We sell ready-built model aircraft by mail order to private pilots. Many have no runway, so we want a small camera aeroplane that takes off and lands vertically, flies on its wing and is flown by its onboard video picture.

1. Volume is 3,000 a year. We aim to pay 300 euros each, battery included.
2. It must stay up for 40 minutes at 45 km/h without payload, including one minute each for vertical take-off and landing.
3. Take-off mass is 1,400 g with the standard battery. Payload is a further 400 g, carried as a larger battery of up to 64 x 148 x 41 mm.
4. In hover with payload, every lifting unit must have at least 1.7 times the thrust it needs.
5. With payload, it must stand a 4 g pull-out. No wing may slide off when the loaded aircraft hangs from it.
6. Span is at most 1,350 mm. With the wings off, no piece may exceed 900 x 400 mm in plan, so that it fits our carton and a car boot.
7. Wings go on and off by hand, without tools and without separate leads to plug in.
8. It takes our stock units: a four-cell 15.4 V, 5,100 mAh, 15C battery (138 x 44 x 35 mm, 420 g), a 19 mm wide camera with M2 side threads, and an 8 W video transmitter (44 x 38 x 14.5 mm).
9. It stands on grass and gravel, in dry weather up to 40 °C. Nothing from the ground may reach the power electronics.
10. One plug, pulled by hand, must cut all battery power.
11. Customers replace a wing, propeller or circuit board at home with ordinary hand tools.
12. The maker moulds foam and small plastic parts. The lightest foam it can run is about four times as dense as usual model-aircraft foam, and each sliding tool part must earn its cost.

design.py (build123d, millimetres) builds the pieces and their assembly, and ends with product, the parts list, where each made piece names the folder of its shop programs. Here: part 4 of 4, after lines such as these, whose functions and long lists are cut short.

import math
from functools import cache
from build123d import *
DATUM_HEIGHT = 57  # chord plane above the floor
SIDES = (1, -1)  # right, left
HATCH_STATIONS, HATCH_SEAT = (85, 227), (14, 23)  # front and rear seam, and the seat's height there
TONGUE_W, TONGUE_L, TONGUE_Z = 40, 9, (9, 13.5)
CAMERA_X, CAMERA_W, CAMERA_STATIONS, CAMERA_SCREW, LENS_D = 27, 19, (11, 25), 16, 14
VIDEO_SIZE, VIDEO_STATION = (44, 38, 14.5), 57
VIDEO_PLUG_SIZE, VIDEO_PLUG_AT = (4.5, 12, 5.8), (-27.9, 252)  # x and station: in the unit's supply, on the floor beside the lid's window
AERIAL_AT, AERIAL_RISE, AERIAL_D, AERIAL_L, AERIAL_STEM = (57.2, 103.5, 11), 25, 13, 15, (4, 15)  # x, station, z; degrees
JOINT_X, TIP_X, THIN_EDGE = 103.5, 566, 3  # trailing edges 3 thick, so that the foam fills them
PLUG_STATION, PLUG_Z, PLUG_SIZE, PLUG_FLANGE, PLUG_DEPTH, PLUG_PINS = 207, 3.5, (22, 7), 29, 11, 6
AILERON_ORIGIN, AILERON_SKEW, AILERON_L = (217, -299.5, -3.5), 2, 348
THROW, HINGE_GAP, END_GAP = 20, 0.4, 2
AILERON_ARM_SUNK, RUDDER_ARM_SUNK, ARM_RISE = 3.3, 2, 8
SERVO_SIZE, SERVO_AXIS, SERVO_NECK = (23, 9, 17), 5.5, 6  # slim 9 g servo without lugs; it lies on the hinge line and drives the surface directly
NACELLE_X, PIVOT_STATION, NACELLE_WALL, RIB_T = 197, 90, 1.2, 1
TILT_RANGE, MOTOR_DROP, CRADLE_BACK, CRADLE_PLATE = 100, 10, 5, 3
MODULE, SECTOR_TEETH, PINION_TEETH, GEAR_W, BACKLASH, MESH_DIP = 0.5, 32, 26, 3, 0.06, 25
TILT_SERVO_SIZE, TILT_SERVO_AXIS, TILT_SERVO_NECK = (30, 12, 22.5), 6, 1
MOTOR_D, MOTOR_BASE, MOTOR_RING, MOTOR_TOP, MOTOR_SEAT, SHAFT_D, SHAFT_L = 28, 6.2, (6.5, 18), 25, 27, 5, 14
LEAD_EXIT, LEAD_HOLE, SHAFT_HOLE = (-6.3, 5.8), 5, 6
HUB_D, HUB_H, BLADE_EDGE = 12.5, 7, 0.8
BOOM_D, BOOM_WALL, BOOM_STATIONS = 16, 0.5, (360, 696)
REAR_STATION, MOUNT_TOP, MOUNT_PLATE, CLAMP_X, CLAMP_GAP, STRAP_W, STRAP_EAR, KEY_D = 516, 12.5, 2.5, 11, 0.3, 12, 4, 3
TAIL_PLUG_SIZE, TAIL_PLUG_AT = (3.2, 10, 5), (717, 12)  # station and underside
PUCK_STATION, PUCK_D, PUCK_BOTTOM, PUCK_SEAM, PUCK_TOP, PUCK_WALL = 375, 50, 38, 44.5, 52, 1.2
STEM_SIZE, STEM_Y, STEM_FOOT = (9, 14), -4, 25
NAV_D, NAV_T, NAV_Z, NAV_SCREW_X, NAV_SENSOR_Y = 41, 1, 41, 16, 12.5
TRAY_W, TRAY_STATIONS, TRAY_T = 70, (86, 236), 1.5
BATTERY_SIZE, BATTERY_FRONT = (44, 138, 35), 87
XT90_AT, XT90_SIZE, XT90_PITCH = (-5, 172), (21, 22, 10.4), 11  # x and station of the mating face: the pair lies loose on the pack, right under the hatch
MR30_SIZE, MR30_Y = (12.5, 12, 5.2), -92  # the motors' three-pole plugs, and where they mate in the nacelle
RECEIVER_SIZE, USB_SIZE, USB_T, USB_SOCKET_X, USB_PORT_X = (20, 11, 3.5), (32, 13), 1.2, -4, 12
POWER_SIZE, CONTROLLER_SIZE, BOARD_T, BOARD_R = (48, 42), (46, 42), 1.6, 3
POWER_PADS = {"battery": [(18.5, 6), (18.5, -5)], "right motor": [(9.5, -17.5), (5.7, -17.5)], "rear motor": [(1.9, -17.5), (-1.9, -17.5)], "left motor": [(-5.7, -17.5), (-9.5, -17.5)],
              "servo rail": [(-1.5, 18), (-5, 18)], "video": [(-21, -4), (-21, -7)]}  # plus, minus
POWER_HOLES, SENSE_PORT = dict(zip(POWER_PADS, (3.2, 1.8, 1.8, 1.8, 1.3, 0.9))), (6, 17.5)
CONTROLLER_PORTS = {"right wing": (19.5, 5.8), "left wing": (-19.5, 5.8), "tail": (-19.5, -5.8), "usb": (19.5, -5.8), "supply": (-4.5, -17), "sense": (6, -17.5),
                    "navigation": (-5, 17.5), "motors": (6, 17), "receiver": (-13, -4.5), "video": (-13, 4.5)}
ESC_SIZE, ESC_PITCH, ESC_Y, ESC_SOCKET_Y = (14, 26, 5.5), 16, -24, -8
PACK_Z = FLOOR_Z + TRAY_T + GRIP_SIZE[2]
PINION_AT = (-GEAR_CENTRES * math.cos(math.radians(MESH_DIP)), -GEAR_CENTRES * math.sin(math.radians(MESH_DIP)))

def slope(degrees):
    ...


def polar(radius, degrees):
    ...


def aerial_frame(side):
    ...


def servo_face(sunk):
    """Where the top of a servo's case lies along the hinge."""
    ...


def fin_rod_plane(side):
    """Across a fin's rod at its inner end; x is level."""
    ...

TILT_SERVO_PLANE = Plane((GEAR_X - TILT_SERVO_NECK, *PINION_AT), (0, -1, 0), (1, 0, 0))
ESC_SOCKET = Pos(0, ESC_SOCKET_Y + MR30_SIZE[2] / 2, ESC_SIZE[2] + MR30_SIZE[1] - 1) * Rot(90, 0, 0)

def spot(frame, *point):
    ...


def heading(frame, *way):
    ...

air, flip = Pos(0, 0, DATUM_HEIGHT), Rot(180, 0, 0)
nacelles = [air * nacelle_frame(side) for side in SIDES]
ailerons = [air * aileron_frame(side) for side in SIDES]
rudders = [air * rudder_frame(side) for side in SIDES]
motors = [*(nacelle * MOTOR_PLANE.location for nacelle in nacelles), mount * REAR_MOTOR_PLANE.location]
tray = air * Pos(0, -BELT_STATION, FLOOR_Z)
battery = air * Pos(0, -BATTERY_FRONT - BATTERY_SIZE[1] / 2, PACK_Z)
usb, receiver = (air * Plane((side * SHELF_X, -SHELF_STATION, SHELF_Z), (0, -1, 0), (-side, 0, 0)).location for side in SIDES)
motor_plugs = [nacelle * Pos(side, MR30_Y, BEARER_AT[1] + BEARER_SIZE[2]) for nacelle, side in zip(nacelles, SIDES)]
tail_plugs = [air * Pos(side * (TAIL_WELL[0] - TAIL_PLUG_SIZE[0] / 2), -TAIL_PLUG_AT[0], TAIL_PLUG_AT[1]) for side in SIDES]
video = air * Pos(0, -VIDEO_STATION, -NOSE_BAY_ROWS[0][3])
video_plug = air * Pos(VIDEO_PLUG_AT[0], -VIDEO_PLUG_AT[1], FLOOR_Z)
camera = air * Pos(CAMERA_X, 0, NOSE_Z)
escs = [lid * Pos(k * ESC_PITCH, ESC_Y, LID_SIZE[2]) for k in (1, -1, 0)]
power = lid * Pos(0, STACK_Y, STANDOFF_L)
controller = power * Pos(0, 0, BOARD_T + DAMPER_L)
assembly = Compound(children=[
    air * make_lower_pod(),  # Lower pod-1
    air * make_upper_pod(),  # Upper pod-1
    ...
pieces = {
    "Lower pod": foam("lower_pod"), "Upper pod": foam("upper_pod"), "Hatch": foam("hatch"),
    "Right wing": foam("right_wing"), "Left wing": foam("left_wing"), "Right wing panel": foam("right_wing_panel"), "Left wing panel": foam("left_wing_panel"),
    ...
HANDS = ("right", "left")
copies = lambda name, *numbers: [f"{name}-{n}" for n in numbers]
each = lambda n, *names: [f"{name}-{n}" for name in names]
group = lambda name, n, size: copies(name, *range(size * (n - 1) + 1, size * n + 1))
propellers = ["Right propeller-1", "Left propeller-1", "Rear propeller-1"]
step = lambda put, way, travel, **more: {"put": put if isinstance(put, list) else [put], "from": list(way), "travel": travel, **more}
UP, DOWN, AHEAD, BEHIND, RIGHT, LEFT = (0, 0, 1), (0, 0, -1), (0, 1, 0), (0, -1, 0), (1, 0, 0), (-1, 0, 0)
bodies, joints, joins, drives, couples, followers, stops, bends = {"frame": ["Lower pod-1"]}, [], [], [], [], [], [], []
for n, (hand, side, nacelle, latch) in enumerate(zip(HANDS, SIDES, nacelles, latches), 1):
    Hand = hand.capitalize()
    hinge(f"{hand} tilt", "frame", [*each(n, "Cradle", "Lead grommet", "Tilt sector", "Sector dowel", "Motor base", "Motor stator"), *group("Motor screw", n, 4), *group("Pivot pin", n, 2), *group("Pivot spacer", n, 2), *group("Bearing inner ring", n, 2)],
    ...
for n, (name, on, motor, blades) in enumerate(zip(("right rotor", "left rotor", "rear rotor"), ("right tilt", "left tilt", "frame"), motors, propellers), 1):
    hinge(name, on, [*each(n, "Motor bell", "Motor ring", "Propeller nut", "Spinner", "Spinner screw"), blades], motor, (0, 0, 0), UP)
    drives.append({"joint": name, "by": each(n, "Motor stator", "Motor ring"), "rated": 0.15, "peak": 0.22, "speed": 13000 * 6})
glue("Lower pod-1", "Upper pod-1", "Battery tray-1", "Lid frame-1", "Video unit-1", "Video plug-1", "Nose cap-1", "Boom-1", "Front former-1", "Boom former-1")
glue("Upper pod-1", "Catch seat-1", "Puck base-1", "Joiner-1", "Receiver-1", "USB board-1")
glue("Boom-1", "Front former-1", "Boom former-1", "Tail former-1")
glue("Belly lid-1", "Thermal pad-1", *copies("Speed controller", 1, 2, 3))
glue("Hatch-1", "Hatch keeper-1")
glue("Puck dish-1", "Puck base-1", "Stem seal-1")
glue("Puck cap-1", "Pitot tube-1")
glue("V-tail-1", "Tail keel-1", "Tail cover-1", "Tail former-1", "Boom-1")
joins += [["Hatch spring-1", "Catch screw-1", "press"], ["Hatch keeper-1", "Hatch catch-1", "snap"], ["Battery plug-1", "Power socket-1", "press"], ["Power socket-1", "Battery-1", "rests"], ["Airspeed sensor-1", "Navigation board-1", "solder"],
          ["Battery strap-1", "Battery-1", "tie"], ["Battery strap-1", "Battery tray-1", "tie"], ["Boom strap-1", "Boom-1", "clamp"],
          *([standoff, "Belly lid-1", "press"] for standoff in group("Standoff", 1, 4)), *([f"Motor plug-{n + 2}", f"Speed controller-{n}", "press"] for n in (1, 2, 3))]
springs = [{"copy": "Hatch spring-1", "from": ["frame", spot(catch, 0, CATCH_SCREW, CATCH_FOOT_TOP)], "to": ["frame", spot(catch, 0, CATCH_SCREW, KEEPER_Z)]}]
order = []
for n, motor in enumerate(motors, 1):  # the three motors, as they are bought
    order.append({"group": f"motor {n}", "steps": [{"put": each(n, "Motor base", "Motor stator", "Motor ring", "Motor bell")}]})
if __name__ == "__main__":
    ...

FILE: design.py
    for n, (hand, side) in enumerate(zip(HANDS, SIDES), 1):
        Hand, out, inward, hinge_frame = hand.capitalize(), (side, 0, 0), (-side, 0, 0), ailerons[n - 1]
        (right_spacer, left_spacer), pins, inners, outers = (group(name, n, 2) for name in ("Pivot spacer", "Pivot pin", "Bearing inner ring", "Bearing outer ring"))
        order += [
            {"group": f"{hand} cradle", "steps": [
                {"put": [f"Cradle-{n}"]}, step(f"Lead grommet-{n}", BEHIND, 20), step(f"@motor {n}", AHEAD, 20), step(group("Motor screw", n, 4), BEHIND, 20), step(pins[0], RIGHT, 15), step(pins[1], LEFT, 15), step(f"Sector dowel-{n}", RIGHT, 15),
                step(f"Tilt sector-{n}", RIGHT, 15), step(right_spacer, RIGHT, 10), step(left_spacer, LEFT, 10), step([inners[0], outers[0]], RIGHT, 10), step([inners[1], outers[1]], LEFT, 10)]},
            {"group": f"{hand} tilt servo", "steps": [{"put": each(n, "Tilt servo", "Tilt servo output")}, step(f"Tilt pinion-{n}", RIGHT, 10), step(f"Pinion screw-{n}", RIGHT, 10)]},
            {"group": f"{hand} tilt drive", "steps": [{"put": [f"@{hand} cradle"]}, step(f"@{hand} tilt servo", heading(Rot(MESH_DIP, 0, 0), *BEHIND), 20)]},
            {"group": f"{hand} nacelle", "steps": [{"put": [f"Nacelle bottom-{n}"]}, step(f"@{hand} tilt drive", UP, 35), step(group("Servo screw", n, 2), UP, 30)]},
            {"group": f"{hand} spar", "steps": [{"put": [f"Spar sleeve-{n}"]}, step(f"Spar bush-{n}", out, 45), step(f"Outer spar-{n}", out, 45)]},
            {"group": f"{hand} bearer", "steps": [{"put": [f"Nacelle bearer-{n}"]}, step(f"Motor socket-{n}", UP, 15), step(f"Motor plug-{n}", AHEAD, 15)]},
            {"group": f"{hand} aileron", "steps": [
                {"put": [f"{Hand} aileron-1"]}, step(f"{Hand} aileron fitting-1", heading(hinge_frame, *inward), 15), step(each(n, "Surface servo", "Servo arm"), heading(hinge_frame, *inward), 15)]},
            {"group": f"{hand} wing", "steps": [
                {"put": [f"{Hand} wing-1"]}, step(f"@{hand} spar", DOWN, 25), step(f"{Hand} wing panel-1", DOWN, 20), step(f"Wing plug-{n}", DOWN, 20), step(f"{Hand} wing rib-1", inward, 40),
                step(f"@{hand} aileron", DOWN, 30), step(f"Aileron tape-{n}", DOWN, 10), step(each(n, "Servo cover", "Lead cover"), DOWN, 10), step(f"@{hand} bearer", DOWN, 20),
                step(f"@{hand} nacelle", DOWN, 50), step(f"Nacelle top-{n}", UP, 30), step(group("Nacelle screw", n, 4) + group("Cheek screw", n, 2), DOWN, 35)]},
            {"group": f"{hand} latch", "steps": [{"put": [f"Latch lever-{n}"]}, step(f"Hook pad-{n}", UP, 10), step(f"Lever pin-{n}", AHEAD, 25), step(f"Latch hook-{n}", UP, 10), step(f"Hook pin-{n}", AHEAD, 20)]},
            {"group": f"{hand} pod rib", "steps": [{"put": [f"{Hand} pod rib-1"]}, step(f"Latch wire-{n}", AHEAD, 22)]},
            {"group": f"{hand} ruddervator", "steps": [
                {"put": [f"{Hand} ruddervator-1"]}, step(f"{Hand} tail fitting-1", heading(rudders[n - 1], *inward), 15), step(each(n + 2, "Surface servo", "Servo arm"), heading(rudders[n - 1], *inward), 15)]},
        ]
    order += [
        {"group": "tail", "steps": [{"put": ["V-tail-1"]}, *(step(f"Fin rod-{n}", heading(fin_rod_plane(side).location, *BEHIND), 25) for n, side in enumerate(SIDES, 1)), step(group("Tail plug", 1, 2), DOWN, 35),
                                    *(step(put, heading(rudders[n - 1], *DOWN), 25) for n, hand in enumerate(HANDS, 1) for put in (f"@{hand} ruddervator", f"Tail tape-{n}"))]},
        {"group": "rear motor", "steps": [{"put": ["Motor saddle-1"]}, step("@motor 3", UP, 20), step(group("Motor screw", 3, 4), DOWN, 20)]},
        # The tail's leads are drawn through the bare boom, and plugged in under the tail cover.
        {"group": "boom", "steps": [{"put": ["Boom-1"]}, step("Boom former-1", AHEAD, 50), step("Front former-1", AHEAD, 20), step("Tail former-1", BEHIND, 20), step("@rear motor", UP, 20), step("Boom strap-1", DOWN, 20),
                                    step(group("Clamp screw", 1, 2), DOWN, 20), step("@tail", UP, 40), step("Tail keel-1", DOWN, 30), step("Tail cover-1", DOWN, 30)]},
        {"group": "avionics", "steps": [{"put": ["Belly lid-1"]}, step(group("Standoff", 1, 4), DOWN, 15), step(copies("Speed controller", 1, 2, 3), UP, 15), step("Thermal pad-1", UP, 15), step("Power board-1", UP, 15),
                                        step(group("Damper", 1, 4), UP, 15), step("Flight controller-1", UP, 15), step(group("Board screw", 1, 4), UP, 15), step(copies("Motor plug", 3, 4, 5), UP, 15)]},
        {"group": "nose", "steps": [{"put": ["Nose plate-1"]}, step("Camera-1", BEHIND, 30), step("Camera screw-1", RIGHT, 10), step("Camera screw-2", LEFT, 10)]},
        {"group": "nose cap", "steps": [{"put": ["Nose cap-1"]}, step(group("Nose insert", 1, 2), AHEAD, 15)]},
        {"group": "navigation", "steps": [{"put": ["Navigation board-1"]}, step("Airspeed sensor-1", UP, 10), step("Port seal-1", UP, 10)]},
        {"group": "puck cap", "steps": [{"put": ["Puck cap-1"]}, step("Pitot tube-1", AHEAD, 15)]},
        {"group": "puck", "steps": [{"put": ["Puck dish-1"]}, step("@navigation", UP, 15), step("@puck cap", UP, 20), step(group("Puck screw", 1, 2), DOWN, 15), {"put": ["Stem seal-1"], "in_place": "poured"}]},
        {"group": "tray", "steps": [{"put": ["Battery tray-1"]}, step(group("Battery grip", 1, 2), UP, 10)]},
        {"group": "roof", "steps": [{"put": ["Upper pod-1"]}, step("USB board-1", LEFT, 20), step("Receiver-1", RIGHT, 20)]},
        {"group": "power plugs", "steps": [{"put": ["Power socket-1"]}, step("Battery plug-1", AHEAD, 15)]},
        {"group": "hatch", "steps": [{"put": ["Hatch-1"]}, step("Hatch keeper-1", DOWN, 20)]},
        {"put": ["Lower pod-1"]}, step("Lid frame-1", DOWN, 20), step("@tray", UP, 60), step("Video unit-1", UP, 50), step("Video plug-1", UP, 50), step("@boom", UP, 40), step("Joiner-1", UP, 20), step(group("Wing socket", 1, 2), UP, 20),
        step("@roof", UP, 50), step("@right pod rib", RIGHT, 120), step("@left pod rib", LEFT, 120), step("Latch buffer-1", RIGHT, 10), step("Latch buffer-2", LEFT, 10),
        step("@nose cap", AHEAD, 30), step("@nose", AHEAD, 35), step(group("Nose screw", 1, 2), AHEAD, 15),
        *(step(f"Aerial-{n}", heading(aerial_frame(side), *UP), 25) for n, side in enumerate(SIDES, 1)),
        # The airframe's leads hang out of the belly by their slack, and are plugged in before the lid goes home.
        step("@avionics", DOWN, 40), step(group("Lid screw", 1, 4), DOWN, 15), step("Catch seat-1", UP, 30), step("Hatch catch-1", UP, 30), step("Catch screw-1", UP, 30), step("Hatch spring-1", UP, 30),
        step("Puck base-1", UP, 20), step("@puck", UP, 30),
        # The wings slide on with the levers open and the hooks lifted; then the latches are shut.
        step("@right latch", UP, 20), step("@left latch", UP, 20), step("@right wing", RIGHT, 120), step("@left wing", LEFT, 120),
        *(step(put, heading(motor, *UP), 30) for n, motor in enumerate(motors, 1) for put in (propellers[n - 1], *each(n, "Propeller nut", "Spinner", "Spinner screw"))),
        step("Battery-1", heading(Rot(26, 0, 0), *AHEAD), 170, turn={"at": spot(battery, 0, -BATTERY_SIZE[1] / 2, 0), "axis": list(RIGHT), "angle": 26}),
        {"put": ["Battery strap-1"], "in_place": "threaded"}, step("@power plugs", UP, 50),
        step("@hatch", (0, -1, 1), 40, turn={"at": spot(air, 0, -HATCH_STATIONS[0], TONGUE_Z[1]), "axis": list(LEFT), "angle": 12}),
    ]

    # Rails. 15.4 V, 75 A: pack (76 A), XT90 (90 A), 12 AWG, the power board's shunt, then a 30 A fuse and 16 AWG to each of three 30 A speed controllers (23 A each at full thrust, 10 A in hover),
    # and the video unit (0.6 A, fused at 2 A, through a 2 A plug beside the lid). One motor may take its peak of 29 A; the flight controller reads the shunt and throttles all three back at 75 A in all.
    # The pack has no protection circuit: the flight controller reads its voltage, turns for home at 14.8 V and lands at 13.6 V. Its balance lead is left off
    # 5 V, 5 A, for the servos alone: a converter on the power board, then a resettable fuse each for the two wings (tilt servo 1.2 A stalled, aileron servo 0.6 A) and the tail (2 x 0.6 A).
    # 5 V, 0.5 A, for processor, receiver and puck: a second converter. Diodes let the servo rail stand in for it, or the USB lead, with the pack unplugged.
    # 3.3 V: a regulator each on the flight controller (processor, gyro, barometer) and the navigation board (satellite receiver, compass, airspeed).
    # Each front motor: its speed controller, an MR30 plug, three phases of 16 AWG (13 milliohm/m) through the wing's plug, an MR30 plug in the nacelle, the motor's own 18 AWG.
    # Rear motor: the same through the boom, spliced to the motor's leads. The motors have no brake or encoder.
    # Tilt and aileron servos: the wing ports, four wires through the wing's plug. Tail servos: the tail port, through the boom to a plug each. Each servo reads its own potentiometer.
    # Puck: the navigation port, six cores (5 V, ground, two serial lines, I2C clock and data). Video unit's data: the video port, three cores (two serial lines and ground).
    # There is no stop button: the pilot's sticks disarm the motors, and the XT90 under the hatch isolates the pack.
    # Every lead from the belly lid has the slack to let it hang 55 under the pod.
    cables = []
    RED, DARK, GREY, WHITE = "red rubber", "black rubber", "grey rubber", "white rubber"
    AWG12, AWG16, AWG18, SIGNAL = 4.4, 3, 2.2, 1.2  # silicone wire, over its insulation
    PHASES, MOTOR_LEADS, LOOM, SERVO_LEAD = 6.5, 4.8, 2.4, 2  # over a bundle: 3 x 16 AWG, 3 x 18 AWG, four or six thin cores, and three
    PHASE_BEND, SLACK_BEND = 11, 8  # radii; the second in the loops that feed the tilting motors

    def route(radius, points):
        """Places and directions along straight runs that are joined by arcs."""
        points = [Vector(p) for p in points]
        ways = [(b - a).normalized() for a, b in zip(points, points[1:])]
        runs = [0, *(radius * slope(a.get_angle(b) / 2) for a, b in zip(ways, ways[1:])), 0]
        for a, b, way, before, after in zip(points, points[1:], ways, runs, runs[1:]):
            straight = (b - a).length - before - after
            for place in [a + way * before, b - way * after][:2 if straight > 1 else 1] if after else [a + way * before, b][straight < 1:]:
                yield place, way

    def on_body(place, way, body="frame"):
        return [body, [round(v, 2) for v in place], [round(v, 4) for v in way]]

    def lead(d, finish, *points):
        cables.append({"d": d, "finish": finish, "through": [on_body(*point) for point in route(3.2 * d, points)]})

    def bundle(d, finishes, *points, bend=None, end=()):
        """Cores that lie side by side within the diameter d; end lists last places and directions on another body."""
        core = round(d / (1 + 1 / math.sin(math.pi / len(finishes))), 1)
        path = [*route(bend or 3.2 * d, points), *end]
        for k, finish in enumerate(finishes):
            last, through = path[0][1], []
            aside = Plane((0, 0, 0), z_dir=last).from_local_coords(polar((d - core) / 2, 360 * k / len(finishes)))
            for place, way, *body in path:
                if last.get_angle(way) > 0.1:
                    aside = aside.rotate(Axis((0, 0, 0), last.cross(way)), last.get_angle(way))
                through.append(on_body(place + aside, way, *body))
                last = way
            cables.append({"d": core, "finish": finish, "through": through})

    at = lambda x, station, z: spot(air, x, -station, z)
    port = lambda name, high=6, x=0, y=0: spot(controller, CONTROLLER_PORTS[name][0] + x, CONTROLLER_PORTS[name][1] + y, BOARD_T + high)
    land = lambda name, pole, high, x=0, y=0: spot(power, POWER_PADS[name][pole][0] + x, POWER_PADS[name][pole][1] + y, BOARD_T + high)
    pack_top, (_, plug_length, plug_high) = PACK_Z + BATTERY_SIZE[2], XT90_SIZE
    for pole, colour in enumerate((RED, DARK)):
        x, level, lane = XT90_AT[0] + XT90_PITCH * (0.5 - pole), pack_top + plug_high / 2, 7.1 - 4.7 * pole
        lead(AWG12, colour, at(x, BATTERY_FRONT + 6, pack_top), at(x, BATTERY_FRONT + 14, level), at(x, XT90_AT[1] - plug_length + 4, level))
        turn = lambda high: spot(power, 21.6, -36 - 4.7 * pole, BOARD_T + high)
        lead(AWG12, colour, at(x, XT90_AT[1] + plug_length, level), at(x, 200, level), at(x, 214, pack_top + AWG12 / 2), at(x, 244, pack_top + AWG12 / 2), turn(36.5 + 4.7 * pole), turn(lane),
             land("battery", pole, lane, 3.1, -5.5), land("battery", pole, 2.2))
        for name, esc in zip(("right motor", "left motor", "rear motor"), escs):
            lead(AWG16, colour, land(name, pole, 1.5), land(name, pole, 3.5, y=-7.5), spot(esc, 2 - 4 * pole, ESC_SIZE[1] / 2 - 6, ESC_SIZE[2]))
        aside = lambda y, high: spot(power, 4.5 - 2.4 * pole, y, BOARD_T + high)
        lead(AWG18, colour, land("servo rail", pole, 0.5), land("servo rail", pole, 8), aside(0, 8), aside(-30, 8), port("supply", 19, 2.5 - 5 * pole, -15), port("supply", 19, 2.5 - 5 * pole), port("supply", 10, 2.5 - 5 * pole))
    esc_plug = lambda n, high=0: spot(escs[n - 1] * ESC_SOCKET, 0, MR30_SIZE[1] - 4 + high, MR30_SIZE[2] / 2)
    for n, (hand, side, nacelle, pair) in enumerate(zip(HANDS, SIDES, nacelles, motor_plugs), 1):
        on = lambda x, station, z: at(side * x, station, z)
        inner, outer, beside = JOINT_X - PLUG_DEPTH, JOINT_X + PLUG_DEPTH, (PHASES + LOOM) / 2 + 0.2
        bundle(PHASES, [DARK] * 3, esc_plug(n), esc_plug(n, 40), on(31, 292, 10), on(31, 262, -24), on(31, 234, -6), on(31, PLUG_STATION, -4), on(43, PLUG_STATION, PLUG_Z), on(inner, PLUG_STATION, PLUG_Z), bend=PHASE_BEND)
        bundle(LOOM, (RED, DARK, WHITE, GREY), port(f"{hand} wing"), port(f"{hand} wing", 14), on(28.5, 274, -22), on(28.5, 264, -38), on(37, PLUG_STATION + beside, -36), on(38.5, PLUG_STATION + beside, PLUG_Z - 1),
               on(50, PLUG_STATION + beside, PLUG_Z), on(inner, PLUG_STATION + beside, PLUG_Z))
        socket_end, plug_end = (spot(pair, 0, y, MR30_SIZE[2] / 2 + 0.8) for y in (-MR30_SIZE[1], MR30_SIZE[1] - 4))
        low = socket_end[2] - DATUM_HEIGHT
        bundle(PHASES, [DARK] * 3, on(outer, PLUG_STATION, PLUG_Z), on(outer + 15, PLUG_STATION, PLUG_Z), on(NACELLE_X - 25, PLUG_STATION, low), on(NACELLE_X + 1, PLUG_STATION, low), socket_end, bend=PHASE_BEND)
        loop = [(side, -77, low), (16.5, -76, -1), (16.5, -57, -7), (LEAD_EXIT[0] - 1, -62, -15.6), (LEAD_EXIT[0], -8, -15.8)]  # it pays out the 24 mm that the full tilt takes
        bundle(MOTOR_LEADS, [DARK] * 3, plug_end, *(spot(nacelle, *point) for point in loop), bend=SLACK_BEND,
               end=[(Vector(spot(motors[n - 1], *LEAD_EXIT, z)), Vector(AHEAD), f"{hand} tilt") for z in (-CRADLE_PLATE - 1, 0)])
        bundle(SERVO_LEAD, (RED, DARK, WHITE), on(outer, PLUG_STATION - beside, PLUG_Z + 1), on(NACELLE_X - 12, PLUG_STATION - beside, PLUG_Z + 1), on(NACELLE_X - 3.5, PLUG_STATION - 12, PLUG_Z + 1),
               on(NACELLE_X - 3.5, 160, PLUG_Z + 1), spot(nacelle, -6, -48, PINION_AT[1]), spot(nacelle * TILT_SERVO_PLANE.location, TILT_SERVO_SIZE[0] - TILT_SERVO_AXIS, 0, -15))
        bundle(SERVO_LEAD, (RED, DARK, WHITE), on(outer, PLUG_STATION + beside, PLUG_Z), on(NACELLE_X - 18, PLUG_STATION + beside, PLUG_Z), on(NACELLE_X - 10, PLUG_STATION + 6, -2.8), on(NACELLE_X, PLUG_STATION + 9, -3.2),
               spot(ailerons[n - 1], side * (NACELLE_X - AILERON_ORIGIN[0] + 0.6), SERVO_SIZE[0] - SERVO_AXIS, 0.3))
        tail_plug = lambda y: spot(tail_plugs[n - 1], 0, y, TAIL_PLUG_SIZE[2] / 2)
        bundle(SERVO_LEAD, (RED, DARK, WHITE), port("tail", y=side), port("tail", 14, y=side), port("tail", 30, -4, 8 + 2.2 * side), port("tail", 44 + 1.2 * side, -4, -6), on(4.4, 340, -4), on(4.4, BOOM_STATIONS[1] + 4, -4),
               on(9.9, BOOM_STATIONS[1] + 5, 14.5), tail_plug(TAIL_PLUG_SIZE[1] / 2))
        servo_end = servo_face(RUDDER_ARM_SUNK) - SERVO_SIZE[2]
        bundle(SERVO_LEAD, (RED, DARK, WHITE), tail_plug(-TAIL_PLUG_SIZE[1] / 2), tail_plug(-TAIL_PLUG_SIZE[1] / 2 - 8), on(1.5, 731, 5), on(1.5, 718, 4), spot(rudders[n - 1], side * servo_end, 12, 0))
        lead(SIGNAL, DARK, spot(air * aerial_frame(side), 0, 0, -AERIAL_STEM[1]), spot(air * aerial_frame(side), 0, 0, -AERIAL_STEM[1] - 12), on(36, 70, -3), spot(video, side * 17, -10, VIDEO_SIZE[2] + 12), spot(video, side * 17, 0, VIDEO_SIZE[2]))
    rear_exit = REAR_STATION - math.hypot(*LEAD_EXIT)
    bundle(PHASES, [DARK] * 3, esc_plug(3), esc_plug(3, 14), at(-4, 296, -6), at(-2, 306, 15), at(0, 334, 0.5), at(0, rear_exit - 40, 0.5), bend=PHASE_BEND)
    splices = [cable["through"][-1] for cable in cables[-3:]]
    bundle(MOTOR_LEADS, [DARK] * 3, at(0, rear_exit - 25, 0.5), at(0, rear_exit, 0.5), at(0, rear_exit, MOUNT_TOP + 1), bend=SLACK_BEND)
    for cable in cables[-3:]:
        splices.sort(key=lambda splice: math.dist(splice[1], cable["through"][0][1]))
        cable["through"].insert(0, splices.pop(0))
    for k, esc in zip((1, -1, 0), escs):
        lead(SIGNAL, GREY, spot(esc, -5.5, 4, ESC_SIZE[2]), spot(esc, -5.5, 4, 31), port("motors", 12, k + 4, -26), port("motors", 12, k), port("motors", 4.3, k))
    bundle(LOOM, (RED, DARK, WHITE, WHITE, GREY, GREY), port("navigation", 4.3), port("navigation", 13), at(-21, 240, -12), at(-21, 244, 12), at(-10, 335, 15.2), at(0, 356, 15.2), at(0, PUCK_STATION - STEM_Y, 15.2), at(0, PUCK_STATION - STEM_Y, NAV_Z - 4.3))
    bundle(SERVO_LEAD, (RED, DARK, WHITE, GREY), spot(power, *SENSE_PORT, BOARD_T + 4.3), spot(power, SENSE_PORT[0] + 1.5, SENSE_PORT[1] - 6, BOARD_T + 8.4), port("sense", -3.2, 1.5, -13), port("sense", 11, y=-13), port("sense", 11), port("sense", 4.3))
    for d, colours, name, end in ((SERVO_LEAD, (RED, DARK, WHITE), "receiver", [spot(receiver, x, 0, 2) for x in (RECEIVER_SIZE[0] / 2 + 7, RECEIVER_SIZE[0] / 2)]),
                                  (LOOM, (RED, DARK, WHITE, GREY, GREY, GREY), "usb", [spot(usb, USB_PORT_X, 0, USB_T + z) for z in (12, 4.3)])):
        side = math.copysign(1, CONTROLLER_PORTS[name][0])
        bundle(d, colours, port(name, 4.3), port(name, 13), at(side * 31, 287, -24), at(side * 32.5, 277, -42), at(side * 33.5, 195, -41), *end)
    bundle(SERVO_LEAD, (WHITE, GREY, DARK), port("video", 4.3), port("video", 10), at(-26, 290, -20), at(-25, 290, -31), at(-25, 110, -31), at(-25, 87, -22), spot(video, -19, -23, 10),
           spot(video, -19, -VIDEO_SIZE[1] / 2, 10), bend=3.2 * SIGNAL)
    for pole, colour in enumerate((RED, DARK)):
        x, high = -25 - 1.5 * pole, 6.5 - 2 * pole
        in_plug = lambda y: spot(video_plug, 0, y, VIDEO_PLUG_SIZE[2] / 2 + 1 - 2 * pole)
        lead(SIGNAL, colour, land("video", pole, 0.5), land("video", pole, high), spot(power, -21, -30, BOARD_T + high), at(x, 294, -35 - 2 * pole), in_plug(-11), in_plug(-VIDEO_PLUG_SIZE[1] / 2))
        lead(SIGNAL, colour, in_plug(VIDEO_PLUG_SIZE[1] / 2), in_plug(9), at(x, 225, -35 - pole), at(x, 110, -35), at(x, 87, -26), spot(video, -17.5 - 2.5 * pole, -23, 6),
             spot(video, -17.5 - 2.5 * pole, -VIDEO_SIZE[1] / 2, 6))
    lead(SIGNAL, DARK, spot(camera, 0, -CAMERA_STATIONS[1], -4), spot(camera, 0, -29, -4), spot(video, 17, VIDEO_SIZE[1] / 2 + 4, 10), spot(video, 17, VIDEO_SIZE[1] / 2, 10))

    everything = lambda value, *names: {f"{hand} {name}": value for hand in HANDS for name in names}
    spin = lambda turns: {"right rotor": 360 * turns, "left rotor": -360 * turns, "rear rotor": 360 * min(turns, 9)}

    product = {
        "name": "OMPHOBBY ZMO Pro tilt-rotor camera aeroplane",
        "yearly": 3000,
        "pieces": pieces, "bodies": bodies, "joins": joins, "joints": joints, "drives": drives, "couples": couples, "followers": followers, "stops": stops, "bends": bends, "springs": springs,
        "cables": cables, "order": order,
        "balances": True,
        # The payload rides on the tray, ahead of the balance point: a pack up to 64 x 148 x 41 and 820 g in place of this one.
        "tools": [{"on": "Battery tray-1", "at": spot(tray, 0, 0, TRAY_T), "payload_kg": 0.4}],
        "show": [
            {"move": everything(90, "tilt"), "seconds": 1},
            {"move": spin(3), "seconds": 1.2, "steady": True},
            {"move": {"right tilt": TILT_RANGE, "left tilt": 80, **spin(6)}, "seconds": 1, "steady": True},
            {"move": {**everything(45, "tilt"), **spin(9)}, "seconds": 1, "steady": True},
            {"move": {**everything(0, "tilt"), **spin(12), "right aileron": THROW, "left aileron": -THROW, **everything(THROW, "ruddervator")}, "seconds": 1, "steady": True},
            {"move": {**spin(15), "right aileron": -THROW, "left aileron": THROW, **everything(-THROW, "ruddervator")}, "seconds": 1, "steady": True},
            {"move": {**spin(17), **everything(0, "aileron", "ruddervator")}, "seconds": 0.6, "steady": True},
        ],
        "spec": {"size": [1200, 788, 168], "grams": 1400, "volts": 15.4,
                 "loads": [{"on": blades, "newtons": 13, "way": heading(motor, *UP), "at": spot(motor, 0, 0, MOTOR_SEAT + HUB_H / 2)} for blades, motor in zip(propellers, motors)]},  # full thrust
    }
